**Project kick-off: small robot vacuum cleaner**

A consumer brand wants a robot vacuum cleaner for small flats with hard floors. Its buyers want to press one button and walk away, with no phone and no base station. We build it under contract, 200,000 a year.

What it must do:

- Pass under low furniture: at most 80 mm high and 360 mm across the body. Mass at most 1.2 kg.
- Carry the rating 3.7 V, 4.4 W, and clean for 75 minutes on a charge.
- Recharge within 4 hours from a 5 V, 1 A phone charger, through the brand's micro-USB B cable.
- Travel at 0.15 m/s or more, cross tile lips of 1.5 mm, and get away from walls and chair legs unaided.
- Take up dust, hair and crumbs of up to 3 mm, and reach at least 20 mm beyond its own outline into room corners.
- Wipe a path at least 180 mm wide in the same pass, with a washable cloth.
- Have room for 300 ml of dirt. The owner empties it, and changes whatever wears in cleaning, without tools.
- Leave no marks on furniture that it runs into.

It works indoors on dry or slightly damp floors, among hair and grit. It must pass IEC 60335-2-2 as an appliance, and its battery IEC 62133-2.

We are an appliance contractor with a toolroom, presses, moulding and assembly lines. Our suppliers cover die casting, turned and headed parts, sheet metal, extrusion, blow moulding, rubber, foam and textile cutting, springs, motors, batteries and circuit boards.

Please come back with a layout, the reasons for it, and an honest list of what it does not do well.

# The design

**1. Share out 4.4 W**

The rating allows 4.4 / 3.7 = 1.2 A. For 75 minutes that takes 1.2 × 1.25 = 1.5 Ah. A cell of just that size would have no reserve for ageing, so I use one protected 18650 cell of 1,800 mAh. I give 0.5 A to driving and sweeping and 0.7 A to the fan. A 2,600 mAh cell of the same size would add more reserve, but at the charger's 0.55 A it needs 2.6 / 0.55 = 4.7 h, over the limit, and a higher current would heat the linear charger more.

**2. Leave a wall without sensing it**

Two driven wheels with a moving bumper would steer better. They need a second motor and reduction, switches and reversing circuits. If the second motor added only 0.25 A, the robot would take 1.45 × 3.7 = 5.4 W, over its rating.

I use one motor and a swivelling turret at x -100 (forward is -x), with two wheels fast on one axle. An upright shaft drives the axle through bevel gears of 20 and 16 teeth. On open floor the tyres hold the turret's heading and the body trails behind. When the body is blocked, the shaft's reaction swings the turret round until the robot can leave.

- To pivot, one tyre must skid: about 2.4 N × 0.6 friction × 35.6 mm track = 51 N·mm. The greased thrust rim drags with an estimated 12 N·mm, so the body follows.
- I estimate that a blocked turret swings at a push of 2.2 N, or 2.2 × 15 × 20/16 = 41 N·mm on the shaft. This is to be tested.
- The tyres sweep a radius of 26 mm in a well 57 mm across, with about 2.5 mm to spare.

The wheels are 30 mm. The gearbox stands on the turret well, so a 40 mm wheel would lift the stack by 10 mm. Only 8 mm is free above it, and the robot would come to 81.5 mm, over the limit.

**3. Gear for speed and for the push**

The motor is a 130 size at 7,500 rpm. A single-start worm drives 30 teeth, then 14 drive 36, then the bevel pair: 30 × 36/14 × 16/20 = 61.7 to 1. That gives 122 rpm and 0.19 m/s. The worm also holds the robot still when it is off.

| At the axle | Available | Needed |
|---|---|---|
| Rated, 1.1 N·mm × 61.7 × 0.33 | 22 N·mm, of which the brushes take 40%: 0.9 N at the tyres | about 0.7 N |
| Stalled, 4.7 N·mm | 96 N·mm | 33 N·mm to swivel, plus the brushes |

Mating gears are of unlike plastics, acetal on nylon. The gearbox's steel shafts run greased in moulded acetal bores, at 250 rpm at most.

**4. Sweep beyond the rim**

Two brushes stand at x -100, y ±81 and sweep a radius of 57 mm. Their tips pass √(100² + 81²) + 57 = 186 mm from the centre, 25 mm beyond the body. Longer tufts would meet the tyres: the tips already pass 24 mm from the turret's axis, and the tyres sweep about 22 mm near the floor.

The brushes take their drive from the gearbox through 1.5 mm rubber bands, 2 to 1 down, at 125 rpm. A gear drive would stall the robot when a brush winds up a cord; a band slips.

**5. Keep dirt out of the fan**

A fan ahead of the dust box would collect hair. I put it last: floor slot, chimney, box, filter, fan, rear grille.

- The slot is 75 × 5.5 mm and its mouth stands 3.5 mm above the floor, so that 3 mm crumbs pass under it. A soft lip behind it hangs to 0.5 mm.
- The 48 mm impeller turns at 10,000 rpm on a flat motor. I estimate 2.7 l/s against 220 Pa, about 7.5 m/s in the slot.
- The box lifts out at the top, since the fan's duct fills the rear. It is deep in front, over the mouth, and shallow over the fan.
- Two foam gaskets, squeezed from 3 to 2 mm, seal it and push up with about 3.5 N. Two sprung latches hold it down.
- Curved bars guard the fan's inlet when the box is out.

**6. Wipe without unloading the wheels**

A cloth on a fixed plate would take weight off the drive wheels whenever it was thick. Mine is 204 mm wide on a plate that floats 1.5 mm down and 2.5 mm up on four hooks, and wipes with their own weight, about 0.4 N. With the cloth off, the plate hangs 0.5 mm above the floor. A 30° ramp round its edge lets it ride up steps of up to 2 mm.

**7. A body that takes the bumps**

Both shells are ABS, with walls mostly of 1.5 to 2 mm. The turret needs no bumper switch, so the front band is fixed trim that bears on the shell through ribs. A foam strip, 17 mm high and 1 mm thick, meets the furniture.

**8. Wiring**

- The main board hangs under the button with the charger, controller, a 4 A fuse and the motor switches. A small board at the side carries the micro-USB B socket for the brand's cable.
- No wire crosses the turret joint. Combs and clips keep the leads clear of the bands.
- Motor plugs have two poles, the charge lead three and the cell five, so a supply cannot be plugged into a motor.

**Making, at 200,000 a year**

- *Injection moulding:* shells, covers, gears, wheels and dust box. Most walls draft 1°, and mould halves shut on each other at 3°, so most barbs and windows need no slide. Slides remain for the grille's opening, the band's ends, the pulley grooves, and the bores of the worm and the brush shafts.
- *Cold heading:* steel shafts and pins. The shafts' gears are pressed on knurls up to shoulders, which set their places.
- *Extrusion, cut to length:* the scraper lip.
- *Die cutting:* foam strip, gaskets, filter and cloth.
- *Drilling after moulding:* the brush hubs' slanted tuft holes, and the top shell's sprue.
- *Etching and reflow, at a supplier:* the two circuit boards.
- *Bought:* motors, cell, switch, bands, tufts, plugs, hook-and-loop patches and 31 screws in two sizes.

**Assembly**

1. Press the inner gears and the worm on, close the gearbox, fit the two pulley gears on top and screw it on the well.
2. From below, fit the turret carrier, bevel gear, axle with wheels, and cover. Snap in the rear wheels.
3. Fit the lip, its clamp bar and the suction mouth, then the fan.
4. Fit the brush shafts, pulleys and bands, and press in the charge board.
5. Dress the top shell with band, grille, button and main board.
6. Stand it before the chassis, plug in the leads, and close it with six screws from below.
7. Add the cell and its door, the strip, dust box, lid, brushes, mop plate and cloth.

**Service**

The lid, dust box, filter, brushes and cloth come off by hand. One screw opens the cell's door.

**Check against the brief**

| Target | Verdict |
|---|---|
| Height 80 mm | Met: 79.5 over the button |
| Width 360 mm | Met: 321 over the strip |
| Mass 1.2 kg | To be tested: estimate 1.1 kg |
| 3.7 V, 4.4 W, 75 min | To be tested: 1.8 / 1.2 = 1.5 h, or 90 min, on paper. The cell can lose a sixth of its capacity with age before it falls short of 75 |
| Charge in 4 h | To be tested: 1.8 / 0.55 = 3.3 h, which leaves 0.7 h for the taper |
| 0.15 m/s | Met at 3.7 V and rated load: 0.19. To be tested with the cell nearly empty |
| 1.5 mm lips | To be tested: the rear wheels need about 2.7 N from rest, more than swings the turret, so they rely on a running start. At 0.15 m/s, the least allowed, that holds ½ × 1.1 × 0.15² = 0.012 J; lifting their load of about 5.5 N by 1.5 mm takes 0.008 J, and the knock against the lip takes some of the rest. If that falls short, the rear wheels must be larger |
| Leaves obstacles unaided | To be tested |
| Crumbs of 3 mm | Met for size: 3.5 under the mouth. Pick-up to be tested |
| 20 mm beyond the outline | Met at the front corners: 25 |
| Wiping 180 mm | Met: 204. Washing is not shown: a felt that keeps its size in the wash has yet to be chosen |
| Dirt 300 ml | Met for room: about 345 ml lies below the chimney's top at z 62: 150 up to z 48, 50 more up to the filter's top at z 53.5, and 17 ml for each of the 8.5 mm above. In a box 8 mm lower, with its chimney at z 48, only the 150 would lie below the top, and the rest could fall back. With 300 ml in the box, dirt lies (300 - 200) / 17 = 6 mm deep over the filter. The suction is to be tested so, and the filter needs another place if it chokes |
| No tools | Missed in part: dust box, filter, brushes and cloth come off by hand, but the scraper lip and the bands wear too, and lie inside the screwed shells. The drive tyres wear too, since they skid at each turn, and the turret's screwed cover holds their axle in. That cover must unclip by hand, the lip must clip in from below, and the bands need a hatch that opens by hand and lifts the main board with it, since the board covers both small pulleys; its leads, which cross the bands, need the slack for that |
| No marks | To be tested: edges outside z 27.5 to 44.5 mm, and all that the rear half touches, meet bare ABS. If that marks, the strip must be taller and run on round the rear, clear of the grille's vents and the charge port |
| IEC 60335-2-2, IEC 62133-2 | To be tested |
| Damp floors, hair and grit | To be tested: the charge socket, the cell's door and the turret joint have no seals |

Nothing stops the robot at a stair edge, and it could fall on someone below. Floor sensors round its underside must cut the drive before a wheel crosses the edge; their reach and the stopping distance have to be worked out.

Trade-offs that I accept:
- Along a straight wall the brushes reach y 138, which leaves 22 mm unswept until the robot turns.
- Its path is random.
- A full box can spill through the chimney when tilted.

Still open:
- At a stair edge it will stop for good and have to be carried off, since the turret swivels only when the body is blocked. That is not "press one button and walk away": either a reversing circuit has to back it off and turn it away, or the brand must agree to the stop.
- The turret joint has no seal against hair. It needs a guard round the thrust rim.

The model below still lacks the sensors, hatch, clip-in lip, hair guard and clip-on turret cover. All hold up its release, and all alter moulded parts.

design.py (build123d, millimetres) builds the pieces and their assembly, and ends with product, the parts list, where each made piece names the folder of its shop programs. Its other words: bodies: what moves as one, the first standing still; joins: how the copies of a body hold; joints: a tree, each at 0 in the pose drawn; after: joints that move first; holds_by: the pair that keeps a setting, or hand, or load; lifted: off the floor for this move; stops: copies that meet at the end of a range; couples: gears, screws, belts and cables; rolls: how it runs on the floor; cables: drawn only; order: each copy with the way it comes from, and how far; show: about six seconds of the product at work; comes_out: pulls right out; along: threaded on before the wire is fixed; in_place: wound, tied or threaded where it sits; limbs: a latch, tab or flap that bends as part of its piece; yearly: how many are made in a year; spec: the ratings, loads, sizes and flows of such a product; turn: leaves its place by turning; drives: what moves each axis. Part 1 of 3:

FILE: design.py
"""Sweeping robot with a bump-and-turn drive. It travels toward -x; its left side is -y."""
from functools import cache
from math import acos, atan, atan2, cos, degrees, hypot, pi, radians, sin, sqrt, tan

from build123d import *


# Mouldings and screws
DRAFT, PIN_DRAFT, SHUT_OFF = 1, 0.6, 3  # on walls, on pins, and where the mould's halves shut on each other
SKIN = 1.8  # wall of the shells
THIN = 1.5  # wall of the inner covers
RIB = 1.2
INNER_ROUND, SHELL_ROUND, COVER_ROUND = 0.6, SKIN / 2, THIN / 2  # inside corners: of pockets and bosses, of the shells' walls, of the covers' walls
PLAY, PIN_PLAY = 0.25, 0.2  # on the diameter of a moulded bearing: in general, and round a gear's steel pin
GRIP, MOTOR_GRIP, LIGHT_GRIP = 0.08, 0.05, 0.03  # on the diameter of a press fit: in general, on a motor's shaft, in ABS or PC
END_PLAY = 0.2
BIG_SCREW, BIG_LENGTH, BIG_PILOT, BIG_HOLE, BIG_BOSS = 2.6, 8, 2.1, 3, 5.4
SMALL_SCREW, SMALL_LENGTH, SMALL_PILOT, SMALL_HOLE, SMALL_BOSS = 2, 6, 1.6, 2.4, 4.6

# Outside
BODY_R, TOP_Z, UNDER_Z = 160, 78, 8
RIM_IN_R, RIM_ROUND, GROOVE_Z = 151.36, 1.4, 73.5
NOSE_R = 156.5  # the wall that stands back behind the front band
WALL_END_X, BAND_END_X, BAND_LOW_Z = 14, 6, 5
STRIP_Z, STRIP_HIGH, STRIP_THICK = 27.5, 17, 1
DECK = (138, 138, 230, 106)  # half length, half width, radius of the sides, radius of the corners
DECK_SLOPE = 12
LID, LID_X, LID_GAP, LEDGE_Z = (92, 91, 260, 62), 21.5, 0.6, 74
NOTCH_END_X, NOTCH_WIDE, NOTCH_TAPER, NOTCH_ROUND, NOTCH_BLEND, NOTCH_Z = 128, 36, 9, 8, 1, 64
BUTTON, BUTTON_X, BUTTON_GAP, BUTTON_PROUD, BUTTON_TRAVEL = (14.3, 17.8, 90, 9.5), -103, 0.3, 1.5, 2
GRILLE_WIDE, GRILLE_TOP_Z, GRILLE_LAP = 97, 39, 3.5
VENT_COLUMNS, VENT_ROWS, VENT_WIDE, VENT_HIGH, VENT_PITCH = 5, 8, 15, 1.6, (18.6, 3.2)
PORT_ANGLE, PORT_WIDE, PORT_TOP_Z = -69, 9.5, 12  # opening for a micro-USB B plug

# Catches of the band and the lid
TAB_ANGLES, TAB_WIDE, TAB_THICK, TAB_CATCH_Z, BARB = (100, 135, 180, 225, 260), 12, 1.4, 60, 0.5
LID_RING_R, DETENT_Y, DETENT_CATCH, DETENT_RAMP = 50, LID[1] + 0.1, 0.6, 35
BAND_RIB_ANGLES = (95, 118, 146, 169, 191, 214, 242, 265)

# Bottom shell
FLOOR_Z, TRAY_TOP_Z, SHELL_GAP = 10, 24, 0.3
TOWER_R, TOWER_ANGLES, TOWER_D, TOWER_BORE, TOWER_SEAT_Z, TOWER_TOP_Z = 145, (26, 90, 160, 200, 270, 334), 10.2, 7, 52, 54
TOWER_SOCKET, TOWER_HOLE = 6.3, 3.2  # boss and screw have room for the two shells' unlike shrinkage
GUSSET_ANGLES = (15, 40, 52, 64, 77, 103, 116, 173, 187, 244, 257, 308, 320, 345)
BAY_AT, BAY_LONG, BAY_WIDE, BAY_TOP_Z, CELL_X, CRADLE_X = (-2, 121.5), 90, 21, 28.8, 9, 20
BAY_PLUG_X, BAY_HOLE_Y = -36, 7.5
DOOR_LONG, DOOR_WIDE, DOOR_THICK, DOOR_SCREW_X, DOOR_TAB_WIDE, DOOR_LAP = 108, 27, 1.6, 50, 10, 4
DOOR_RIB_Y, DOOR_RIB_HIGH, NAIL_LONG, NAIL_WIDE = 9, 4.5, 6, 10
CELL_D, CELL_LONG = 18.5, 68  # 18650 with its protection board

# Wheels and turret
WHEEL_D, WHEEL_WIDE, HUB_D, HUB_LONG, HUB_RIBS, TYRE_BORE, TREAD_GROOVES = 30, 8, 24, 9, 6, 23.4, 24
AXLE_Z = WHEEL_D / 2
SHAFT_D, STUB_D, DRIVE_TRACK = 4.5, 3, 35.6  # axle and upright shaft, and their knurled ends
REAR_X, REAR_Y, REAR_PIN_D, REAR_PIN_LONG = 75, 88, 2.7, 23
POCKET_LONG, POCKET_WIDE, POCKET_TOP_Z, CLIP_Y, CLIP_WIDE, CLIP_ROOT_Z, CLIP_BARB = 33.6, 10.2, 31.5, 9.6, 3, 22, 0.75
TURRET_X, WELL_D, WELL_ROOF_Z, WELL_TOP_Z, COLLAR_D, COLLAR_LOW_Z, COLLAR_TOP_Z = -100, 57, 31, 33, 11, 26.8, 36
CARRIER_R, CARRIER_WIDE, CARRIER_ROOF_Z, NECK_D, AXLE_SEAT, CARRIER_SCREW_X = 20, 26, 24.6, 8, 3, 14
BEVEL_MODULE, BEVEL_TEETH, BEVEL_PINION_TEETH = 0.8, 20, 16

# Gearbox, about the turret's axis
MODULE, BACKLASH, FACE, OUTPUT_FACE = 0.5, 0.1, 3, 4.5
LONG_TOOTH = 0.25  # modules added to the tips of the output and pulley gears, which keeps them in mesh with all bearing play taken up
WORM_WHEEL_TEETH, PINION_TEETH, OUTPUT_TEETH, TOP_TEETH, PINION_SHIFT = 30, 14, 36, 28, 0.3
WORM_PITCH_D, WORM_LONG, WORM_Z = 6, 11, 42
PIN_D, JOURNAL_D, UPRIGHT_LOW_Z = 2, 3, 19.6
LAY_Y = MODULE * TOP_TEETH / 2
LAY_X = sqrt((MODULE * (PINION_TEETH + OUTPUT_TEETH) / 2) ** 2 - LAY_Y ** 2)
WORM_X = LAY_X + (MODULE * WORM_WHEEL_TEETH + WORM_PITCH_D) / 2
MOTOR_WIDE, MOTOR_HIGH, MOTOR_LONG, MOTOR_FACE_Y, MOTOR_SHAFT_D = 20, 15, 25, 17.2, 2  # 130-size motor
MOTOR_NOSE_D, MOTOR_TAIL_D, MOTOR_SHAFT_OUT, MOTOR_TAB_PITCH, MOTOR_TAB_BACK, HOOD_LONG = 6, 10, 9.5, 8, 24, 19
WORM_Y = LAY_Y + 1.5 * pi * MODULE
ROOM_FRONT_X, ROOM_REAR_X, ROOM_LEFT_Y = -11, 26, -12
CASE_FLOOR_Z, CASE_TOP_Z, EAR_Z = WELL_TOP_Z + THIN, 46, 44
CASE_LID_Z = CASE_TOP_Z + THIN
OUTPUT_Z, OUTPUT_SEAT_Z, LAY_SEAT_Z, LID_BOSS_Z = 35.4, 38.4, 35.9, 50
CASE_MOUNTS = ((-17.5, 0), (14, -18.5), (-2, 22.5))
CASE_SCREWS, SPIGOT_D, SPIGOT, SPIGOT_PLAY, SPIGOT_ROOM = ((-4, -15.4), (29.4, 0), (7, 32)), 4, 0.8, 0.04, 0.5
CASE_END_Y = MOTOR_FACE_Y + MOTOR_LONG + THIN + 0.7

# Side brushes, alike on both sides
BRUSH_X, BRUSH_Y, BRUSH_R, TUFTS, BRUSH_TURNS = -100, 81, 57, 9, (168, 102)
TUFT_D, TUFT_HOLE, TUFT_DIP, TUFT_Z, TUFT_WIDE, TUFT_STRANDS, TUFT_THICK = 2.6, 2.5, 15, 6.2, 12, 5, 1.2
BRUSH_HUB_D, BRUSH_HUB_Z, BRUSH_RIM, BRUSH_RIM_Z, TUFT_DEEP, TUFT_BOSS = 30, 3, 2, 10.2, 6, 4.4
BRUSH_WELL_D, BRUSH_ROOF_Z, BRUSH_TOWER_Z = 36, 19, 49.5
BRUSH_SHAFT_D, BRUSH_FLATS, POST, POST_CATCH_Z, POST_ROOT_Z = 6, 4.6, 5, 6.6, 16.8
BELT, BELT_Z, SMALL_PULLEY_D, BIG_PULLEY_D, PULLEY_TOP_Z, SPOKES = 1.5, 53, 9, 19.5, 56, 4

# Fan. At 10000 rpm it takes 1.3 mN m and draws 2.7 l/s against 220 Pa, which is 7.5 m/s in the slot and 9 m/s at the chimney's narrower top
FAN_X, IMPELLER_D, BLADES, INLET_D, GUARD_BARS = 40, 48, 14, 27, 7
BLADE_ARC, GUARD_ARC, VANE_THICK = ((13, 0), (18.5, -17), (23.2, -41)), ((3, 0), (9, 22), (14.5, 48)), 1.4  # radius and angle
FAN_MOTOR_D, FAN_MOTOR_Z, FAN_FACE_Z, FAN_SHAFT_Z, FAN_LEAD_ANGLE = 32, 11.5, 23.5, 32, 245  # flat 400-size motor
BRIM_R, BRIM_Z, BRIM_SCREW_R, BRIM_SCREW_ANGLES = 26.5, 15, 23, (65, 185, 305)
VOLUTE_SMALL_R, VOLUTE_BIG_R, VOLUTE_SHIFT, DUCT_HALF, VOLUTE_TOP_Z, INLET_Z = 31, 37.5, -3, 27, 34, 39
FAN_SCREWS = ((-30.5, 27.5), (-33.5, -26), (30.5, 20), (56, -41))
LEAD_SLOT, LEAD_Z = 6, 12.9

# Dust path
SLOT_X, SLOT_LONG, SLOT_WIDE, SLOT_BOW, MOUTH_LOW_Z, SEAT_Z, MOUTH_SCREW_Y = -45, 75, 5.5, 1.5, 3.5, 14.5, 47
LIP_X = SLOT_X + SLOT_WIDE / 2 + THIN + 0.2  # its face lies against the mouth's rear wall
LIP_LONG, LIP_LOW_Z, LIP_HEAD, BAR_SCREW_X, BAR_PITCH = 78, 0.5, 8, -29, 34
BIN_FRONT_X, BIN_STEP_X, BIN_REAR_X, BIN_HALF, BIN_ROUND = -58, -10, 102, 60, 20
BIN_LOW_Z, SHELF_Z, BIN_TOP_Z, CHIMNEY_Z, OUTLET_D, OUTLET_BEVEL = 18, 41, 70, 62, 30, 1
BIN_CATCH_X = (BIN_FRONT_X + BIN_REAR_X) / 2  # in the middle, so that the cover fits either way round
BIN_CATCH_Z, BIN_CATCH_WIDE, BIN_CATCH_OUT, LOOP_WIDE, LOOP_FLARE = 61, 8, 1.1, 15, 1.5
LATCH_X, LATCH_WIDE, LATCH_CATCH, LATCH_TOP_Z = 5, 12, 0.6, 75
SCOOP_Z, SCOOP_LONG, SCOOP_OUT, SCOOP_ROUND = 55, 72, 18, 13
SHELF_LOW_Z, SPRUE_HOLE = SHELF_Z - 2.4, 8  # the well's shelf is thicker than the shell, and leads the melt out from the sprue
FILTER_LONG, FILTER_WIDE, FILTER_SEAT_Z, FILTER_THICK, FILTER_WINDOWS, FILTER_HOOK = 88, 87, 50, 2, 3, 5
GASKET, GASKET_LAND = 3, 4  # open-cell polyurethane foam, 3 kPa at its squeeze of 33 %: both gaskets push with 3.5 N in all

# Mop. Its plate floats, so that the cloth bears on the floor with their own weight, 0.4 N, whatever its thickness
CLOTH_FRONT_X, CLOTH_LONG, CLOTH_WIDE, CLOTH_THICK, CLOTH_ROUNDS = -22, 76, 204, 2, (4, 50)
PATCH, PATCH_THICK, PATCH_X, PATCH_PITCH = 34, 1, -1, 76
MOP_HOOK_XS, MOP_HOOK_Y, MOP_HOOK_WIDE, MOP_BARB, MOP_PLAY, MOP_DROP = (-10, 40), 52, 6, 0.6, 0.3, 1.5
MOP_RAMP = 30  # slope of the plate's lower edge from the floor

# Boards
BOARD_THICK, BOARD_Z, BOARD_LONG, BOARD_WIDE, BOARD_SCREW_Y = 1.6, 66.1, 44, 80, 24.5
BOARD_TOP_Z = BOARD_Z + BOARD_THICK
SWITCH, SWITCH_HIGH, PLUNGER, SWITCH_LATCH = 5.8, 5, 2, 1.2  # self-locking switch 5.8 x 5.8 x 10
SOCKET_PITCH, SOCKET_DEEP, SOCKET_HIGH, SOCKET_X, PLUG_LONG, PLUG_OUT = 2, 7.6, 4.8, 11, 6.85, 2  # JST PH, side entry
CHARGE_EDGE_R, CHARGE_LONG, CHARGE_WIDE, CHARGE_Z, CHARGE_PIN, CHARGE_PIN_D = 158.5, 16, 26, 11.6, (-6, 8), 2.4
CHARGE_PAD_X, TONGUE_LONG, TONGUE_WIDE = -13, 1.2, 10
WIRE_D, WIRE_PITCH = 1.2, 1.6  # 24 AWG, thin wall
MOTOR_POLES, CHARGE_POLES, CELL_POLES = 2, 3, 5  # no supply's plug fits a motor's socket
COMB_X, COMB_Y, COMB_ANGLE, COMB_SLOTS, COMB_PITCH = -72, 82, 45, 7, 2.8
LEAD_CLIP_AT, LEAD_CLIP_Z = {"drive": (-34, 72, 180), "fan": (21, -58, 75)}, 14  # x, y and the way of the lead

ADD, CUT, KEEP = Mode.ADD, Mode.SUBTRACT, Mode.INTERSECT
HERE = (Location(),)
TRAY_R = NOSE_R - SKIN - SHELL_GAP
DECK_UNDER_Z = TOP_Z - SKIN
CELL_Z = UNDER_Z + DOOR_THICK + CELL_D / 2
GRILLE_EDGE_ANGLE = 90 - degrees(acos((GRILLE_WIDE / 2 + 1) / (BODY_R - SKIN - THIN)))
TOWERS = [Rot(0, 0, a) * Pos(TOWER_R, 0) for a in TOWER_ANGLES]
BRUSHES = [Pos(BRUSH_X, side * BRUSH_Y) for side in (-1, 1)]
REAR_WHEELS = [Pos(REAR_X, side * REAR_Y) for side in (-1, 1)]
TURRET, FAN, BAY, PORT = Pos(TURRET_X, 0), Pos(FAN_X, 0), Pos(*BAY_AT), Rot(0, 0, PORT_ANGLE)
BRIM_SCREWS = [Rot(0, 0, a) * Pos(BRIM_SCREW_R, 0) for a in BRIM_SCREW_ANGLES]
MOUTH_SCREWS = [Pos(0, side * MOUTH_SCREW_Y) for side in (-1, 1)]
BAR_SCREWS = [Pos(BAR_SCREW_X, k * BAR_PITCH) for k in (-1, 0, 1)]
BOARD_SCREWS = [Pos(0, side * BOARD_SCREW_Y) for side in (-1, 1)]
CARRIER_SCREWS = [Pos(side * CARRIER_SCREW_X, 0) for side in (-1, 1)]
COMBS = {side: Pos(COMB_X, side * COMB_Y) * Rot(0, 0, side * COMB_ANGLE) for side in (-1, 1)}
PLUG_Z = BOARD_TOP_Z + SOCKET_HIGH / 2
LEAD_CLIPS = {name: Pos(x, y) * Rot(0, 0, way) for name, (x, y, way) in LEAD_CLIP_AT.items()}
LEAD_WAY = Pos(VOLUTE_SHIFT + VOLUTE_BIG_R - VOLUTE_SMALL_R, 0) * Rot(0, 0, FAN_LEAD_ANGLE)
LATCHES = [Pos(LATCH_X, 0) * Rot(0, 0, a) for a in (90, 270)]
PATCHES = [Pos(PATCH_X, k * PATCH_PITCH) for k in (-1, 0, 1)]
MOP_HOOKS = [Pos(x, 0) * Rot(0, 0, a) for x in MOP_HOOK_XS for a in (90, 270)]
LATCH_TIP_Z = BIN_TOP_Z + THIN + 0.02 + LATCH_CATCH
LAND_R = OUTLET_D / 2 + OUTLET_BEVEL + 0.5 + GASKET_LAND
CHARGE_PINS = [Pos(CHARGE_PIN[0], side * CHARGE_PIN[1]) for side in (-1, 1)]


# Sketches and features that the pieces share

def lean(high, draft=DRAFT):
    return high * tan(radians(draft))


def polar(r, angle):
    return r * cos(radians(angle)), r * sin(radians(angle))


def spots(points, on=Location()):
    return [on * Pos(*p) for p in points]


def around(count, start=0):
    return [Rot(0, 0, start + 360 * k / count) for k in range(count)]


def outline(*corners):
    """A polygon of (x, y) corners; a third figure rounds that corner."""
    with BuildSketch() as sketch:
        with BuildLine():
            Polyline([c[:2] for c in corners], close=True)
        make_face()
        for corner in corners:
            if len(corner) > 2:
                fillet(sketch.vertices().sort_by_distance(corner[:2])[0], corner[2])
    return sketch.face()


def oblong(x0, x1, wide, r=0, y=0):
    return outline(*[(x, y + side * wide / 2, *([r] if r else [])) for x, side in ((x0, -1), (x1, -1), (x1, 1), (x0, 1))])


def disc(d, bore=0):
    with BuildSketch() as sketch:
        Circle(d / 2)
        if bore:
            Circle(bore / 2, mode=CUT)
    return sketch.face()


def oval(long, wide):
    with BuildSketch() as sketch:
        SlotOverall(long, wide)
    return sketch.face()


def bowed(sizes, grow=0, x=0):
    """A square with bowed sides and round corners."""
    half_x, half_y, side_r, corner_r = (s + grow for s in sizes)
    with BuildSketch() as sketch:
        Rectangle(3 * half_x, 3 * half_y)
        for centre in ((half_x - side_r, 0), (side_r - half_x, 0), (0, half_y - side_r), (0, side_r - half_y)):
            with Locations(Pos(*centre) * Rot(0, 0, degrees(atan2(centre[1], centre[0])))):
                Circle(side_r, mode=KEEP)
        fillet(sketch.vertices(), corner_r)
    return Pos(x, 0) * sketch.face()


def drafted(face, z0, z1, draft=DRAFT):
    """The face at z0 drawn to z1, narrowing by the draft on its way."""
    way = (0, 0, 1 if z1 > z0 else -1)
    solid = extrude(Pos(0, 0, z0) * face, abs(z1 - z0), dir=way, mode=Mode.PRIVATE).solid()
    walls = [f for f in solid.faces() if abs(f.normal_at().Z) < 0.5]
    return solid.draft(walls, Plane((0, 0, z0), z_dir=way), draft) if draft else solid


def put(solid, mode=ADD, at=HERE):
    add([place * solid for place in at], mode=mode)


def pad(face, z0, z1, mode=ADD, at=HERE, draft=DRAFT):
    put(drafted(face, z0, z1, draft), mode, at)


def boss(d, z0, z1, mode=ADD, at=HERE, draft=DRAFT):
    """A round pad or pocket, d across at z0."""
    put(turned((0, z0), (d / 2, z0), (d / 2 - lean(abs(z1 - z0), draft), z1), (0, z1)), mode, at)


def hole(d, z0, z1, at=HERE):
    boss(d, z0, z1, CUT, at, draft=0)


def mouth(d, z, way, at=HERE, lead=0.3):
    """The lead-in of a hole that runs from z up (1) or down (-1)."""
    boss(d + 2 * lead, z, z + way * (lead + 0.1), CUT, at, draft=45)


def turned(*corners):
    """A section of (r, z) corners revolved about z."""
    return revolve(Plane.XZ * outline(*corners), Axis.Z, mode=Mode.PRIVATE).solid()


def rod(d, long):
    return turned((0, -long / 2), (d / 2, -long / 2), (d / 2, long / 2), (0, long / 2))


def across(wide, *corners):
    """A section of (x, z) corners drawn along y, wide in all."""
    return extrude(Plane.XZ * outline(*corners), wide / 2, both=True, mode=Mode.PRIVATE).solid()


def level(shape, z):
    return [e for e in shape.edges() if all(abs((e @ t).Z - z) < 1e-4 for t in (0, 0.4, 1))]


def rounded(solid, z, r):
    return solid.fillet(r, level(solid, z))


def pocket(face, z0, z1, at=HERE, r=INNER_ROUND, draft=DRAFT):
    """A drafted room whose floor at z1 runs into its walls with a radius."""
    put(rounded(drafted(face, z0, z1, draft), z1, r), CUT, at)


def round_root(builder, z, r=SHELL_ROUND):
    """Rounds the inside corner in which the last feature stands on the face at z."""
    fillet(level(builder.edges(Select.LAST), z), r)


def footed(wall, z, r=SHELL_ROUND):
    """A wall that stands on a floor at z, or hangs from a roof, with a radius round its root."""
    floor = drafted(disc(4 * BODY_R), z, z + (1 if wall.center().Z < z else -1), 0)
    with BuildPart() as foot:
        add(floor)
        add(wall)
        round_root(foot, z, r)
        add(floor, mode=CUT)
    return foot.part


def blade(x0, x1, wide, z0, z1):
    """The room for a blade of the mould that reaches from z0 to a barb at z1, and shuts on the other half."""
    return drafted(oblong(x0, x1, wide), z0, z1, SHUT_OFF)


def mirrored(corners):
    return [*corners, *[(-c[0], *c[1:]) for c in reversed(corners)]]


def flank(module, teeth, shift, backlash, root=0, tip=0):
    """Root, middle and tip of a 20 degree involute flank, as (radius, angle from the tooth's middle)."""
    pressure, pitch_r = radians(20), module * teeth / 2
    base_r, half = pitch_r * cos(pressure), (module * (pi / 2 + 2 * shift * tan(pressure)) - backlash / 2) / (2 * pitch_r)
    roll = lambda r: tan(acos(min(base_r / r, 1))) - acos(min(base_r / r, 1))
    return [(r, degrees(half + roll(pitch_r) - roll(r))) for r in (pitch_r + module * (shift + k) for k in (-1.25 - root, 0, 1 + tip))]


def toothed(teeth, side):
    """A gear's outline from one flank, with a tooth on +x."""
    with BuildSketch() as sketch:
        with BuildLine():
            for k in range(teeth):
                rising = [polar(r, 360 * k / teeth - a) for r, a in side]
                falling = [polar(r, 360 * k / teeth + a) for r, a in reversed(side)]
                ThreePointArc(*rising)
                Line(rising[-1], falling[0])
                ThreePointArc(*falling)
                Line(falling[-1], polar(side[0][0], 360 * (k + 1) / teeth - side[0][1]))
        make_face()
    return sketch.face()


def spur(teeth, shift=0, root=0, tip=0):
    return toothed(teeth, flank(MODULE, teeth, shift, BACKLASH, root, tip))


def bevel_teeth(teeth, mate, near, far):
    """Straight bevel teeth whose cones meet at the origin, between two heights above it."""
    cone = atan(teeth / mate)
    back_r, pitch_h = BEVEL_MODULE * teeth / 2 / cos(cone), BEVEL_MODULE * mate / 2
    rays = [(r * cos(cone) / (pitch_h - (r - back_r) * sin(cone)), a / cos(cone)) for r, a in flank(BEVEL_MODULE, teeth / cos(cone), 0, 1.6 * BACKLASH)]
    return loft([Pos(0, 0, h) * toothed(teeth, [(r * h, a) for r, a in rays]) for h in (near, far)], ruled=True, mode=Mode.PRIVATE).solid()


def bin_outline(grow, deep=False):
    """The dust box at its rim, or only its deep front part."""
    rear_x, rear_r = (BIN_STEP_X, 6) if deep else (BIN_REAR_X, BIN_ROUND)
    corners = ((BIN_FRONT_X - grow, -1, BIN_ROUND), (rear_x + grow, -1, rear_r), (rear_x + grow, 1, rear_r), (BIN_FRONT_X - grow, 1, BIN_ROUND))
    return outline(*[(x, side * (BIN_HALF + grow), r + grow) for x, side, r in corners])


def slot_outline(grow):
    """The suction slot: straight behind, bowed in front."""
    front, rear, half = -SLOT_WIDE / 2 - grow, SLOT_WIDE / 2 + grow, SLOT_LONG / 2 + grow
    with BuildSketch() as sketch:
        with BuildLine():
            Polyline((front + SLOT_BOW, -half), (rear, -half), (rear, half), (front + SLOT_BOW, half))
            ThreePointArc((front + SLOT_BOW, half), (front, 0), (front + SLOT_BOW, -half))
        make_face()
        fillet(sketch.vertices(), 1.5 + grow)
    return sketch.face()


def notch_outline(grow):
    """The finger notch, which narrows away from the lid."""
    half = lambda x: NOTCH_WIDE / 2 + grow - lean(x - LID_X - LID[0], NOTCH_TAPER)
    front, rear = BIN_REAR_X - 14, NOTCH_END_X + grow
    return outline(*[(x, side * half(x), NOTCH_ROUND + grow) for x, side in ((front, -1), (rear, -1), (rear, 1), (front, 1))])


def latch_blade(top_z):
    return blade(BIN_HALF - 3.5, BIN_HALF + 4, LATCH_WIDE - 1.6, SHELF_LOW_Z, top_z)


def latch_window(top_z):
    """The room under a latch's barb, which is open through the shelf."""
    return latch_blade(top_z) & drafted(oblong(BIN_HALF - 5, BIN_HALF + 0.65, LATCH_WIDE), SHELF_LOW_Z, top_z, PIN_DRAFT)


def comb(places, slots, root_z, wire_z):
    """A rib whose tapered slots pinch the wires of a lead."""
    way = 1 if wire_z > root_z else -1
    pad(oblong(-0.6, 0.6, (slots + 1) * COMB_PITCH), root_z, wire_z + way * 3, at=places, draft=PIN_DRAFT)
    gaps = [place * Pos(0, (k - (slots - 1) / 2) * COMB_PITCH) for place in places for k in range(slots)]
    pad(oblong(-2, 2, WIRE_D + 2 * lean(3, 2)), wire_z + way * 3, wire_z - way * 3, CUT, gaps, 2)


def volute(grow, end_x):
    """The fan's spiral and its duct about the fan's axis, as far back as end_x."""
    small_r, big_r = VOLUTE_SMALL_R + grow, VOLUTE_BIG_R + grow
    big_x, mouth_x = VOLUTE_SHIFT + VOLUTE_BIG_R - VOLUTE_SMALL_R, TRAY_R - FAN_X
    outer, inner = 5.5, 26  # angles of the duct's two walls
    with BuildSketch() as sketch:
        with Locations(Pos(VOLUTE_SHIFT, 0) * Rot(0, 0, -90)):
            Circle(small_r)
        with BuildLine():
            spiral = CenterArc((big_x, 0), big_r, 180, 90 + outer)
            start = spiral @ 1
            wall_y = lambda x: DUCT_HALF + grow / cos(radians(inner)) - (mouth_x - x) * tan(radians(inner))
            Polyline(start, (end_x, start.Y + (end_x - start.X) * tan(radians(outer))), (end_x, wall_y(end_x)), (20, wall_y(20)), (0, 0), spiral @ 0)
        make_face()
        fillet(sketch.vertices().sort_by_distance((small_r, -10))[0], 1)
    return sketch.face()


def case_outline(grow):
    """The gearbox at its split: the gear room and the motor's bay."""
    bay = MOTOR_WIDE / 2 + THIN + 0.4
    front, left, right, rear, end = ROOM_FRONT_X - THIN, ROOM_LEFT_Y - THIN, MOTOR_FACE_Y + 0.4, ROOM_REAR_X + THIN, CASE_END_Y
    return outline((front - grow, left - grow, 9 + grow), (rear + grow, left - grow, 6 + grow), (rear + grow, MOTOR_FACE_Y - THIN - 0.4 - grow, 0.6 - grow),
                   (WORM_X + bay + grow, MOTOR_FACE_Y - THIN - 0.4 - grow, 2 + grow), (WORM_X + bay + grow, end + grow, 2 + grow),
                   (WORM_X - bay - grow, end + grow, 2 + grow),
                   (WORM_X - bay - grow, right + grow, 0.6 - grow), (front - grow, right + grow, 9 + grow))


def case_body(grow):
    """The gearbox's outside. The end wall, in which the motor's tail has its seat, leans further than the others."""
    end_wall = drafted(oblong(-CASE_END_Y, CASE_END_Y, 2 * (CASE_END_Y + grow)), CASE_TOP_Z, WELL_TOP_Z, SHUT_OFF)
    return drafted(case_outline(grow), CASE_TOP_Z, WELL_TOP_Z) & end_wall


def carrier_outline(grow):
    with BuildSketch() as sketch:
        with Locations(Rot(0, 0, 90)):
            Circle(CARRIER_R + grow)
        Rectangle(3 * CARRIER_R, CARRIER_WIDE + 2 * grow, mode=KEEP)
        fillet(sketch.vertices(), 3 + grow)
    return sketch.face()


def wall_r(z, r=BODY_R):
    return r - lean(z - UNDER_Z)


def rim_section(low_z, inside_z):
    """The side wall and the raised rim, as a solid ring."""
    return turned((wall_r(low_z), low_z), (wall_r(TOP_Z), TOP_Z, RIM_ROUND), (RIM_IN_R, TOP_Z, RIM_ROUND),
                  (RIM_IN_R - lean(TOP_Z - inside_z, 2), inside_z), (RIM_IN_R, inside_z - 0.1), (RIM_IN_R, low_z))


def rim_half(end_x, way):
    """All that lies behind (1) or before (-1) a gap, with the draft and the round edge of the rim's end."""
    return across(4 * BODY_R, (end_x, 0), (end_x + way * lean(TOP_Z, 0.6), TOP_Z + 0.1, RIM_ROUND), (way * 2 * BODY_R, TOP_Z + 0.1), (way * 2 * BODY_R, 0))


def grille_outline(grow, low_z):
    """The grille's opening seen from behind, drawn through the rear wall."""
    half, top = GRILLE_WIDE / 2 + grow, GRILLE_TOP_Z + grow
    return Pos(BODY_R - 10, 0) * Rot(0, 0, 90) * across(30, *mirrored([(half + lean(top - low_z), low_z), (half, top, 3)]))


# Outer pieces

def scoop(grow):
    """The two finger scoops beside the dust box, as one trough."""
    plan = oblong(-SCOOP_LONG / 2 - grow, SCOOP_LONG / 2 + grow, 2 * (BIN_HALF + SCOOP_OUT + grow), SCOOP_ROUND + grow)
    return rounded(drafted(plan, LEDGE_Z, SCOOP_Z - grow), SCOOP_Z - grow, 4 + grow)


def well_walls():
    """The dust box's well down to its shelf, with the scoops blended into it."""
    with BuildPart() as well:
        pad(bin_outline(1 + SKIN), LEDGE_Z, SHELF_LOW_Z)
        put(scoop(SKIN))
        fillet(well.edges(Select.NEW).filter_by(lambda e: e.center().Z < LEDGE_Z - 1), RIB)
    return well.part


@cache
def top_shell_moulding():
    with BuildPart() as shell:
        # Rear wall and rim, ending at the two gaps
        put(rim_section(UNDER_Z, GROOVE_Z))
        put(rim_half(WALL_END_X, 1), KEEP)
        # Front wall, groove floor and raised deck
        put(turned((0, UNDER_Z), (NOSE_R, UNDER_Z), (wall_r(GROOVE_Z, NOSE_R), GROOVE_Z, 0.6), (0, GROOVE_Z)))
        put(rounded(drafted(bowed(DECK), GROOVE_Z, TOP_Z, DECK_SLOPE), TOP_Z, 1.2))
        # Room inside
        channel = turned((RIM_IN_R + SKIN, GROOVE_Z - SKIN), (RIM_IN_R + SKIN + 0.2, DECK_UNDER_Z, SHELL_ROUND),
                         (wall_r(DECK_UNDER_Z) - SKIN, DECK_UNDER_Z, SHELL_ROUND), (BODY_R - SKIN, UNDER_Z), (RIM_IN_R, UNDER_Z), (RIM_IN_R, GROOVE_Z - SKIN))
        channel &= drafted(oblong(WALL_END_X + SKIN + 0.1, 3 * BODY_R, 4 * BODY_R), UNDER_Z, TOP_Z)
        ends = [channel.edges().sort_by_distance((WALL_END_X, side * BODY_R, TOP_Z / 2))[0] for side in (-1, 1)]
        put(channel.fillet(INNER_ROUND, ends), CUT)
        pocket(disc(2 * (NOSE_R - SKIN)), UNDER_Z, GROOVE_Z - SKIN, r=SHELL_ROUND)
        pocket(bowed(DECK, -1.5), GROOVE_Z - SKIN, DECK_UNDER_Z, r=SHELL_ROUND, draft=DECK_SLOPE)
        # Lid recess, dust box well, finger scoops and finger notch: their walls, then their rooms
        pad(bowed(LID, LID_GAP + SKIN, LID_X), DECK_UNDER_Z, LEDGE_Z - SKIN)
        round_root(shell, DECK_UNDER_Z)
        put(well_walls())
        round_root(shell, LEDGE_Z - SKIN)
        skirt = drafted(bin_outline(1 + SKIN - lean(LEDGE_Z - SHELF_LOW_Z), deep=True), SHELF_LOW_Z, BIN_LOW_Z + 8)
        put(skirt)
        put(footed(skirt, SHELF_LOW_Z) & drafted(oblong(BIN_STEP_X - 6, 0, 2 * BIN_HALF), SHELF_LOW_Z, BIN_LOW_Z))
        put(rounded(drafted(notch_outline(SKIN), TOP_Z - 1, NOTCH_Z - SKIN, 4), NOTCH_Z - SKIN, 6 + SKIN))
        fillet(shell.edges(Select.NEW).filter_by(lambda e: e.center().X < BIN_REAR_X + 6), INNER_ROUND)
        put(rounded(drafted(notch_outline(0), TOP_Z, NOTCH_Z, 4), NOTCH_Z, 6), CUT)
        fillet(shell.faces().filter_by(Plane.XY).sort_by_distance((0, 0, TOP_Z))[0].inner_wires()[0].edges(), NOTCH_BLEND)
        pocket(bowed(LID, LID_GAP, LID_X), TOP_Z, LEDGE_Z, r=LID_GAP - 0.1)
        pocket(bin_outline(1), LEDGE_Z, SHELF_Z, r=SHELL_ROUND)
        pad(bin_outline(1, deep=True), LEDGE_Z, BIN_LOW_Z, CUT)
        put(scoop(0), CUT)
        hole(2 * LAND_R + 4, SHELF_Z, SHELF_LOW_Z, [FAN])
        # Two sprung latches hold the dust box down on its gaskets; a pull of about 12 N cams them open
        seat_z = LATCH_TIP_Z - LATCH_CATCH
        pad(oblong(BIN_HALF - 0.05, BIN_HALF + 2.2, LATCH_WIDE), SHELF_Z, LATCH_TOP_Z, at=LATCHES, draft=PIN_DRAFT)
        put(latch_window(seat_z), CUT, LATCHES)
        barb = across(LATCH_WIDE, (BIN_HALF + 0.7, seat_z - 0.7), (BIN_HALF - LATCH_CATCH, LATCH_TIP_Z),
                      (BIN_HALF - LATCH_CATCH, LATCH_TIP_Z + 0.5), (BIN_HALF + 0.5, LATCH_TOP_Z), (BIN_HALF + 0.7, LATCH_TOP_Z))
        put(barb & latch_blade(LATCH_TOP_Z), at=LATCHES)
        # Button opening with its bevel, grille opening and charge port
        pad(bowed(BUTTON, BUTTON_GAP, BUTTON_X), DECK_UNDER_Z, TOP_Z, CUT, draft=0)
        pad(bowed(BUTTON, BUTTON_GAP + 0.6, BUTTON_X), TOP_Z, TOP_Z - 0.8, CUT, draft=45)
        put(grille_outline(0, UNDER_Z - 1), CUT)
        pad(oblong(BODY_R - 4, BODY_R + 2, PORT_WIDE), UNDER_Z, PORT_TOP_Z, CUT, [PORT], draft=SHUT_OFF)
        pad(oblong(BODY_R - 4, CHARGE_EDGE_R + 0.35, TONGUE_WIDE + 2.4), UNDER_Z, CHARGE_Z + BOARD_THICK + 0.3, CUT, [PORT])
        # Bosses for the shell screws and the main board, and ribs that hold the charge board down
        boss(BIG_BOSS + 0.4, GROOVE_Z - SKIN, TOWER_TOP_Z, at=TOWERS, draft=PIN_DRAFT)
        boss(BIG_PILOT, TOWER_TOP_Z, GROOVE_Z - SKIN, CUT, TOWERS, PIN_DRAFT)
        board_bosses = [Pos(BUTTON_X, 0) * p for p in BOARD_SCREWS]
        boss(BIG_BOSS, DECK_UNDER_Z, BOARD_TOP_Z, at=board_bosses)
        boss(BIG_PILOT, BOARD_TOP_Z, DECK_UNDER_Z, CUT, board_bosses, PIN_DRAFT)
        mouth(BIG_PILOT, TOWER_TOP_Z, 1, TOWERS)
        mouth(BIG_PILOT, BOARD_TOP_Z, 1, board_bosses)
        for side in (-1, 1):
            rib = drafted(oblong(RIM_IN_R - 4, BODY_R + 2, 2, y=side * (CHARGE_WIDE / 2 - 1.5)), DECK_UNDER_Z + 0.5, CHARGE_Z + BOARD_THICK, 0.5)
            put(rib & turned((0, UNDER_Z), (BODY_R - 1, UNDER_Z), (wall_r(TOP_Z) - 1, TOP_Z - 1), (RIM_IN_R + 1, TOP_Z - 1),
                             (RIM_IN_R + 1, GROOVE_Z - 1), (0, GROOVE_Z - 1)), at=[PORT])
        # Slots and catch ribs for the tabs of the band and the lid
        tabs = [Rot(0, 0, a) for a in TAB_ANGLES]
        pad(oblong(RIM_IN_R - 0.6 - THIN, RIM_IN_R - 0.4, TAB_WIDE), GROOVE_Z - SKIN, TAB_CATCH_Z, at=tabs)
        pad(oblong(RIM_IN_R - 0.4, RIM_IN_R + 2, TAB_WIDE + 0.6), GROOVE_Z, GROOVE_Z - SKIN - SHELL_ROUND, CUT, tabs, draft=0)
        lid_tabs = [Pos(LID_X, 0) * Rot(0, 0, a) for a in (90, 270)]
        pad(oblong(DETENT_Y, DETENT_Y + SKIN, TAB_WIDE), LEDGE_Z - SKIN, TAB_CATCH_Z, at=lid_tabs)
        pad(oblong(DETENT_Y - 4, DETENT_Y, TAB_WIDE + 1), LEDGE_Z, LEDGE_Z - SKIN, CUT, lid_tabs, draft=0)
        # Two combs hold the leads above the belts
        comb(list(COMBS.values()), COMB_SLOTS, DECK_UNDER_Z, PLUG_Z)
    return shell.part


def make_top_shell():
    with BuildPart() as shell:
        add(top_shell_moulding())
        # The sprue stands in the middle of the shell, near the front of the well's shelf, and is drilled out
        hole(SPRUE_HOLE, SHELF_Z, SHELF_LOW_Z)
    return shell.part


@cache
def make_front_band():
    with BuildPart() as band:
        put(rim_section(BAND_LOW_Z, GROOVE_Z))
        put(rim_half(BAND_END_X + lean(TOP_Z), -1), KEEP)
        boss(2 * (wall_r(BAND_LOW_Z) - SKIN), BAND_LOW_Z, GROOVE_Z, CUT)
        channel = turned((RIM_IN_R + TAB_THICK, GROOVE_Z), (RIM_IN_R + SKIN, DECK_UNDER_Z), (wall_r(DECK_UNDER_Z) - SKIN, DECK_UNDER_Z),
                         (wall_r(GROOVE_Z) - SKIN, GROOVE_Z))
        put(channel & drafted(oblong(-3 * BODY_R, BAND_END_X - SKIN, 4 * BODY_R), GROOVE_Z, TOP_Z), CUT)
        # Ribs that bear on the wall behind, and snap tabs that hook under the top shell
        rib = drafted(oblong(RIM_IN_R, BODY_R + 2, 2), GROOVE_Z + 3, UNDER_Z + 4, 0.5)
        put(rib & turned((NOSE_R + 0.15, UNDER_Z), (BODY_R - 1, UNDER_Z), (wall_r(TOP_Z) - 1, TOP_Z - 1), (wall_r(TOP_Z - 1, NOSE_R) + 0.15, TOP_Z - 1)),
            at=[Rot(0, 0, a) for a in BAND_RIB_ANGLES])
        tabs = [Rot(0, 0, a) for a in TAB_ANGLES]
        pad(oblong(RIM_IN_R - 0.3, RIM_IN_R + TAB_THICK - 0.15, TAB_WIDE), GROOVE_Z, TAB_CATCH_Z - 3, at=tabs, draft=0.6)
        put(across(TAB_WIDE - 2, (RIM_IN_R + 0.4, TAB_CATCH_Z), (RIM_IN_R - 0.7 - BARB, TAB_CATCH_Z), (RIM_IN_R - 0.7 - BARB, TAB_CATCH_Z - 0.6),
                   (RIM_IN_R + 0.4, TAB_CATCH_Z - 3)), at=tabs)
        # A heel behind each tab fills its slot, so that the band can't slide off its barbs
        put(across(2, (RIM_IN_R + 1, DECK_UNDER_Z + 0.2), (RIM_IN_R + 1.9, DECK_UNDER_Z + 0.2), (RIM_IN_R + 1.85, GROOVE_Z - 1.2),
                   (RIM_IN_R + 1, GROOVE_Z - 3)),
            at=tabs)
    return band.part


STRIP_R = wall_r(STRIP_Z)
STRIP_ARC = 2 * degrees(acos(-BAND_END_X / STRIP_R))


def make_bumper_strip():
    with BuildPart() as strip:
        with BuildSketch(Plane.XZ.rotated((0, 0, 180 - STRIP_ARC / 2))):
            with Locations((STRIP_R - lean(STRIP_HIGH / 2), 0)):
                Rectangle(STRIP_THICK, STRIP_HIGH, align=Align.MIN)
        revolve(axis=Axis.Z, revolution_arc=STRIP_ARC)
    return strip.part


def make_lid():
    tabs, tab_y, ring_z = [Rot(0, 0, a) for a in (90, 270)], LID[1] - 0.15, BIN_TOP_Z + THIN + 0.5
    with BuildPart() as lid:
        put(rounded(drafted(bowed(LID), LEDGE_Z, TOP_Z), TOP_Z, 0.8))
        pocket(bowed(LID, -SKIN), LEDGE_Z, DECK_UNDER_Z)
        # A ring that stiffens the lid, and two detent legs
        put(turned((LID_RING_R - 0.7, DECK_UNDER_Z), (LID_RING_R + 0.7, DECK_UNDER_Z), (LID_RING_R + 0.5, ring_z), (LID_RING_R - 0.5, ring_z)))
        pad(oblong(tab_y - TAB_THICK, tab_y, TAB_WIDE), LEDGE_Z, TAB_CATCH_Z - 4, at=tabs, draft=0.6)
        edge_y = DETENT_Y + lean(LEDGE_Z - SKIN - TAB_CATCH_Z)
        ramp = [(y, TAB_CATCH_Z - 0.05 + (edge_y - y) / tan(radians(DETENT_RAMP))) for y in (tab_y - 0.5, edge_y + DETENT_CATCH)]
        put(across(TAB_WIDE - 2, *ramp, (edge_y + DETENT_CATCH, TAB_CATCH_Z - 1.4), (tab_y - 0.5, TAB_CATCH_Z - 4)), at=tabs)
    return lid.part


def make_button():
    top_z, flange_z = TOP_Z + BUTTON_PROUD, DECK_UNDER_Z - RIB
    with BuildPart() as button:
        put(rounded(drafted(bowed(BUTTON), DECK_UNDER_Z, top_z), top_z, 0.8))
        pad(bowed(BUTTON, 1.6), flange_z, DECK_UNDER_Z, draft=0)
        pocket(bowed(BUTTON, -THIN), flange_z, top_z - SKIN)
        boss(PLUNGER + 3.6, top_z - SKIN, flange_z)
        pad(oblong((LIGHT_GRIP - PLUNGER) / 2, (PLUNGER - LIGHT_GRIP) / 2, PLUNGER - LIGHT_GRIP), flange_z, top_z - SKIN, CUT, draft=0)
    return button.part


def make_grille():
    ring = lambda outer, inner: turned((outer, UNDER_Z), (wall_r(TOP_Z, outer), TOP_Z), (wall_r(TOP_Z, inner), TOP_Z), (inner, UNDER_Z))
    back_r = BODY_R - SKIN - 0.1
    with BuildPart() as grille:
        put(ring(BODY_R, back_r) & grille_outline(-0.2, UNDER_Z))
        # Flange that lies behind the wall
        put((ring(back_r, back_r - THIN) & grille_outline(GRILLE_LAP, FLOOR_Z)) - grille_outline(-2, UNDER_Z))
        with BuildSketch(Plane.YZ.offset(BODY_R + 1)):
            with Locations((0, (UNDER_Z + GRILLE_TOP_Z) / 2)), GridLocations(*VENT_PITCH, VENT_COLUMNS, VENT_ROWS):
                Rectangle(VENT_WIDE, VENT_HIGH)
        extrude(amount=-20, mode=CUT)
    return grille.part


def make_tuft():
    """Nylon filaments: the root dips out of the hub, and the floor spreads them."""
    knee_r = BRUSH_HUB_D / 2 + 3
    knee_z = TUFT_Z - lean(knee_r - BRUSH_HUB_D / 2, TUFT_DIP)
    long, slope = BRUSH_R - knee_r, degrees(atan((knee_z - TUFT_THICK / 2) / (BRUSH_R - knee_r)))
    with BuildPart() as tuft:
        with Locations(Pos(knee_r, 0, knee_z) * Rot(0, TUFT_DIP - 90, 0)):
            Cylinder(TUFT_D / 2, 3 + TUFT_DEEP, align=(Align.CENTER, Align.CENTER, Align.MIN))
        with BuildSketch(Plane(Pos(knee_r, 0, knee_z) * Rot(0, slope, 0))):
            Polygon((-1.5, -0.9), (long, -TUFT_WIDE / 2), (long, TUFT_WIDE / 2), (-1.5, 0.9), align=None)
            for k in range(1, TUFT_STRANDS):
                y = TUFT_WIDE * (k / TUFT_STRANDS - 0.5)
                Polygon((7, 0.32 * y), (long + 1, y - 0.4), (long + 1, y + 0.4), align=None, mode=CUT)
        extrude(amount=TUFT_THICK / 2, both=True)
    return tuft.part


# Bottom shell and what is screwed to it

def wheel_hood(grow):
    hood = drafted(oblong(-POCKET_LONG / 2 - grow, POCKET_LONG / 2 + grow, POCKET_WIDE + 2 * grow), UNDER_Z, POCKET_TOP_Z + grow)
    return hood.fillet(WHEEL_D / 2 + 1 + grow, [e for e in level(hood, POCKET_TOP_Z + grow) if abs(e.center().X) > 1])


def wheel_room():
    room = wheel_hood(0)
    sides = room.faces().sort_by(Axis.Y)
    return room.fillet(SHELL_ROUND, [e for e in sides[0].edges() + sides[-1].edges() if e not in level(room, UNDER_Z)])


CLIP_BARB_Z = AXLE_Z - REAR_PIN_D / 2
CLIPS = [wheel * Pos(0, side * CLIP_Y) for wheel in REAR_WHEELS for side in (-1, 1)]


def clip_window():
    """The room between two fingers above their barbs, which widens on its way out through the roof."""
    half = REAR_PIN_D / 2 + 0.05
    return drafted(oblong(-half, half, CLIP_WIDE + 0.2), CLIP_BARB_Z, CLIP_ROOT_Z + SKIN + 1, -SHUT_OFF)

@cache
def make_bottom_shell():
    fan_screws, mounts = spots(FAN_SCREWS, FAN), spots(CASE_MOUNTS, TURRET)
    mouth_screws, brim_screws = [Pos(SLOT_X, 0) * p for p in MOUTH_SCREWS], [FAN * p for p in BRIM_SCREWS]
    door_z, clip_box, door_screw = UNDER_Z + DOOR_THICK, CLIP_Y + CLIP_WIDE / 2 + RIB, [BAY * Pos(DOOR_SCREW_X, 0)]
    with BuildPart() as base:
        # Tray with its rim and gussets, and the flange that closes the gap to the rear wall
        boss(2 * TRAY_R, UNDER_Z, TRAY_TOP_Z)
        pocket(disc(2 * (wall_r(TRAY_TOP_Z, TRAY_R) - THIN)), TRAY_TOP_Z, FLOOR_Z)
        flange_r, root_z = BODY_R - SKIN - SHELL_GAP, FLOOR_Z + SKIN
        flange = turned((TRAY_R - 1, UNDER_Z), (flange_r, UNDER_Z), (flange_r, FLOOR_Z), (wall_r(FLOOR_Z, TRAY_R), FLOOR_Z, SHELL_ROUND),
                        (wall_r(root_z, TRAY_R), root_z), (TRAY_R - 1, root_z))
        put(flange & drafted(oblong(WALL_END_X + 3, 2 * BODY_R, 3 * BODY_R), UNDER_Z, root_z, 0))
        gusset = across(4, (TRAY_R - 10, FLOOR_Z), (TRAY_R, FLOOR_Z), (TRAY_R, TRAY_TOP_Z - 2), (TRAY_R - 3, TRAY_TOP_Z - 2))
        gusset &= drafted(oblong(TRAY_R - 10, TRAY_R - 1, 1.4), FLOOR_Z, TRAY_TOP_Z - 1)
        put(gusset, at=[Rot(0, 0, a) for a in GUSSET_ANGLES])
        # Screw towers, each tied to the rim
        boss(TOWER_D, FLOOR_Z, TOWER_TOP_Z + THIN, at=TOWERS)
        round_root(base, FLOOR_Z)
        pad(oblong(0, TRAY_R - TOWER_R - 1, 1.4), FLOOR_Z, TRAY_TOP_Z - 2, at=TOWERS)
        boss(TOWER_BORE, UNDER_Z, TOWER_SEAT_Z, CUT, TOWERS)
        hole(TOWER_SOCKET, TOWER_TOP_Z, TOWER_TOP_Z + THIN, TOWERS)
        mouth(TOWER_SOCKET, TOWER_TOP_Z + THIN, -1, TOWERS)
        hole(TOWER_HOLE, TOWER_SEAT_Z, TOWER_TOP_Z, TOWERS)
        # Turret well; the collar of its bearing centres the gearbox, which is screwed to three bosses
        boss(WELL_D + 2 * SKIN, FLOOR_Z, WELL_TOP_Z, at=[TURRET])
        round_root(base, FLOOR_Z)
        pocket(disc(WELL_D), UNDER_Z, WELL_ROOF_Z, [TURRET])
        boss(COLLAR_D, WELL_TOP_Z, COLLAR_TOP_Z, at=[TURRET], draft=PIN_DRAFT)
        boss(COLLAR_D + 0.6, WELL_ROOF_Z, COLLAR_LOW_Z, at=[TURRET])
        boss(NECK_D + PIN_PLAY, COLLAR_LOW_Z, COLLAR_TOP_Z, CUT, [TURRET], PIN_DRAFT)
        mouth(NECK_D + PIN_PLAY, COLLAR_LOW_Z, 1, [TURRET])
        boss(BIG_BOSS, WELL_TOP_Z, EAR_Z, at=mounts)
        boss(BIG_PILOT, EAR_Z, WELL_TOP_Z + 2, CUT, mounts, PIN_DRAFT)
        # Brush wells and their bearing towers
        boss(BRUSH_WELL_D + 2 * SKIN, FLOOR_Z, BRUSH_ROOF_Z + SKIN, at=BRUSHES)
        round_root(base, FLOOR_Z)
        boss(BRUSH_SHAFT_D + 4.2, BRUSH_ROOF_Z + SKIN, BRUSH_TOWER_Z, at=BRUSHES, draft=0.6)
        round_root(base, BRUSH_ROOF_Z + SKIN)
        pocket(disc(BRUSH_WELL_D), UNDER_Z, BRUSH_ROOF_Z, BRUSHES)
        boss(BRUSH_SHAFT_D + PLAY + 2 * lean(BRUSH_TOWER_Z - BRUSH_ROOF_Z, 0.6), BRUSH_ROOF_Z, BRUSH_TOWER_Z, CUT, BRUSHES, 0.6)
        # Rear wheel hoods; the pin bears in their side walls, and two sprung fingers keep each end
        put(wheel_hood(SKIN) + drafted(oblong(-6, 6, 2 * (clip_box + THIN)), FLOOR_Z, CLIP_ROOT_Z + SKIN), at=REAR_WHEELS)
        round_root(base, FLOOR_Z)
        put(wheel_room(), CUT, REAR_WHEELS)
        pad(oblong(-4.4, 4.4, CLIP_WIDE + 2 * RIB), UNDER_Z, CLIP_ROOT_Z, CUT, CLIPS)
        pin_r = REAR_PIN_D / 2
        put(across(2 * CLIP_Y, *mirrored([(pin_r + 0.25, UNDER_Z), (pin_r + 0.1, AXLE_Z + pin_r, pin_r)])), CUT, REAR_WHEELS)
        pad(oblong(-3, 3, CLIP_WIDE), CLIP_ROOT_Z, AXLE_Z - 3.6, at=CLIPS)
        lead_in = [(pin_r + 0.3, AXLE_Z - 3.6), (pin_r - CLIP_BARB, CLIP_BARB_Z - 0.4), (pin_r - CLIP_BARB, CLIP_BARB_Z)]
        put(across(CLIP_WIDE + 0.2, *mirrored(lead_in)), CUT, CLIPS)
        put(clip_window(), CUT, CLIPS)
        # Battery bay: rebate for the door, cradle ribs and end stops, slot for the door's tab, nail notch, hole that passes the lead's plug
        pad(oblong(-DOOR_LONG / 2 - SKIN, DOOR_LONG / 2 + SKIN, DOOR_WIDE + 2 * SKIN, 3), FLOOR_Z, door_z + SKIN, at=[BAY], draft=0)
        round_root(base, FLOOR_Z)
        pad(oblong(-BAY_LONG / 2 - SKIN, BAY_LONG / 2 + SKIN, BAY_WIDE + 2 * SKIN, 3), FLOOR_Z, BAY_TOP_Z + SKIN, at=[BAY])
        round_root(base, door_z + SKIN)
        pad(oblong(-DOOR_LONG / 2 - 0.2, DOOR_LONG / 2 + 0.2, DOOR_WIDE + 0.4, 1.2), UNDER_Z, door_z, CUT, [BAY], draft=0)
        pocket(oblong(-BAY_LONG / 2, BAY_LONG / 2, BAY_WIDE, 1.4), UNDER_Z, BAY_TOP_Z, [BAY], SHELL_ROUND)
        cradle = drafted(oblong(-0.7, 0.7, BAY_WIDE + 1), BAY_TOP_Z, CELL_Z + 1) - Pos(0, 0, CELL_Z) * Rot(0, 90, 0) * rod(CELL_D + 0.1, 4)
        put(cradle, at=spots([(CELL_X - CRADLE_X, 0), (CELL_X + CRADLE_X, 0)], BAY))
        cell_end = CELL_LONG / 2 + 0.3
        pad(oblong(CELL_X + cell_end, BAY_LONG / 2 + 0.5, THIN), BAY_TOP_Z, CELL_Z - 3, at=[BAY])
        pad(oblong(-THIN, 0, 4.5), BAY_TOP_Z, CELL_Z - 3, at=spots([(CELL_X - cell_end, side * (BAY_WIDE / 2 - 1.5)) for side in (-1, 1)], BAY))
        nail = lambda grow: oblong(DOOR_LONG / 2 - 1 - grow, DOOR_LONG / 2 - 1 + NAIL_LONG + grow, NAIL_WIDE + 2 * grow, 1.5 + grow)
        pad(nail(THIN), FLOOR_Z, door_z + 1 + THIN, at=[BAY], draft=0)
        pad(nail(0), UNDER_Z, door_z + 1, CUT, [BAY], draft=0)
        pad(oblong(-DOOR_LONG / 2 - DOOR_LAP - 1, -DOOR_LONG / 2 + DOOR_LAP + 3, DOOR_TAB_WIDE + 1), FLOOR_Z, door_z + SKIN, CUT, [BAY], draft=0)
        pad(oblong(-DOOR_LONG / 2 - 0.2, -DOOR_LONG / 2 + DOOR_LAP + 3, DOOR_TAB_WIDE + 1), door_z, FLOOR_Z, CUT, [BAY], draft=0)
        plug_half = SOCKET_PITCH * CELL_POLES / 2 + 1.3
        pad(oblong(BAY_PLUG_X - plug_half, BAY_PLUG_X + plug_half, 5, 0.5, BAY_HOLE_Y), BAY_TOP_Z - SHELL_ROUND, BAY_TOP_Z + SKIN, CUT, [BAY], draft=0)
        boss(SMALL_BOSS, door_z + SKIN, door_z + 7.5, at=door_screw)
        hole(SMALL_PILOT, door_z, door_z + 6, door_screw)
        # Fan spiral and duct, slot that lets the lead out at the floor, motor pocket with its gap for the terminals, and the covers' bosses
        pad(oblong(TRAY_R - 4, TRAY_R + 2, 2 * DUCT_HALF), TRAY_TOP_Z, FLOOR_Z, CUT)
        spiral = drafted(volute(THIN + lean(VOLUTE_TOP_Z - FLOOR_Z, PIN_DRAFT), TRAY_R - FAN_X - 0.3), FLOOR_Z, VOLUTE_TOP_Z, PIN_DRAFT)
        put(footed(spiral, FLOOR_Z, COVER_ROUND), at=[FAN])
        pocket(volute(0, BODY_R - FAN_X + 2), VOLUTE_TOP_Z, FLOOR_Z, [FAN], COVER_ROUND, PIN_DRAFT)
        pad(oblong(VOLUTE_BIG_R - 2, VOLUTE_BIG_R + 4, LEAD_SLOT), VOLUTE_TOP_Z, LEAD_Z - WIRE_D / 2, CUT, [FAN * LEAD_WAY])
        motor_r = FAN_MOTOR_D / 2
        put(turned((motor_r - 1.2, FLOOR_Z), (motor_r + 1.6, FLOOR_Z), (motor_r + 1.5, BRIM_Z - 0.5), (motor_r + 0.2, BRIM_Z - 0.5),
                   (motor_r + 0.1, FAN_MOTOR_Z), (motor_r - 1.2, FAN_MOTOR_Z)), at=[FAN])
        pad(oblong(motor_r - 2, motor_r + 3, 8.3), BRIM_Z, FAN_MOTOR_Z, CUT, [FAN * Rot(0, 0, FAN_LEAD_ANGLE)])
        boss(BIG_BOSS + 0.6, FLOOR_Z, VOLUTE_TOP_Z, at=fan_screws)
        boss(BIG_PILOT, VOLUTE_TOP_Z, VOLUTE_TOP_Z - BIG_LENGTH, CUT, fan_screws, PIN_DRAFT)
        boss(BIG_BOSS - 2, UNDER_Z, VOLUTE_TOP_Z - BIG_LENGTH - THIN, CUT, fan_screws)
        boss(SMALL_BOSS, FLOOR_Z, BRIM_Z, at=brim_screws)
        hole(SMALL_PILOT, FLOOR_Z - 0.5, BRIM_Z, brim_screws)
        # Openings and bosses for the suction mouth and the scraper lip
        pad(slot_outline(THIN + 0.2), UNDER_Z, FLOOR_Z, CUT, [Pos(SLOT_X, 0)], draft=0)
        pad(oblong(LIP_X - 3, LIP_X + THIN + 0.1, LIP_LONG + 0.4), UNDER_Z, FLOOR_Z, CUT, draft=0)
        boss(SMALL_BOSS, FLOOR_Z, SEAT_Z, at=mouth_screws + BAR_SCREWS)
        hole(SMALL_PILOT, FLOOR_Z - 0.6, SEAT_Z, mouth_screws + BAR_SCREWS)
        # Windows that guide the mop plate's hooks, and clips that keep the motors' leads behind the belts
        pad(oblong(MOP_HOOK_Y - 3, MOP_HOOK_Y + MOP_PLAY, MOP_HOOK_WIDE + 2 * MOP_PLAY), UNDER_Z, FLOOR_Z, CUT, MOP_HOOKS, draft=0)
        comb(list(LEAD_CLIPS.values()), 2, FLOOR_Z, LEAD_CLIP_Z)
        # Ribs behind the grille's flange, and the seat of the charge board, which is pressed on two pins
        backing = drafted(oblong(TRAY_R - 1, BODY_R - SKIN - THIN - 0.3, 1.6), FLOOR_Z, TRAY_TOP_Z - 1)
        put(backing, at=[Rot(0, 0, side * GRILLE_EDGE_ANGLE) for side in (-1, 1)])
        pad(oblong(TRAY_R - 5, BODY_R, CHARGE_WIDE + 1), TRAY_TOP_Z, CHARGE_Z, CUT, [PORT])
        pad(oblong(CHARGE_EDGE_R - 7, BODY_R, PORT_WIDE + 1), CHARGE_Z, UNDER_Z, CUT, [PORT])
        charge_pins = [PORT * Pos(CHARGE_EDGE_R, 0) * p for p in CHARGE_PINS]
        boss(CHARGE_PIN_D + 1.6, FLOOR_Z, CHARGE_Z, at=charge_pins, draft=0)
        pin_r, pin_top_z = (CHARGE_PIN_D + GRIP) / 2, CHARGE_Z + BOARD_THICK + 1.2
        put(turned((0, CHARGE_Z), (pin_r, CHARGE_Z), (pin_r, CHARGE_Z + BOARD_THICK), (pin_r - 0.4, pin_top_z), (0, pin_top_z)), at=charge_pins)
        # Lead-ins of the screw holes
        mouth(BIG_PILOT, EAR_Z, -1, mounts)
        mouth(BIG_PILOT, VOLUTE_TOP_Z, -1, fan_screws)
        mouth(SMALL_PILOT, BRIM_Z, -1, brim_screws)
        mouth(SMALL_PILOT, SEAT_Z, -1, mouth_screws + BAR_SCREWS)
    return base.part
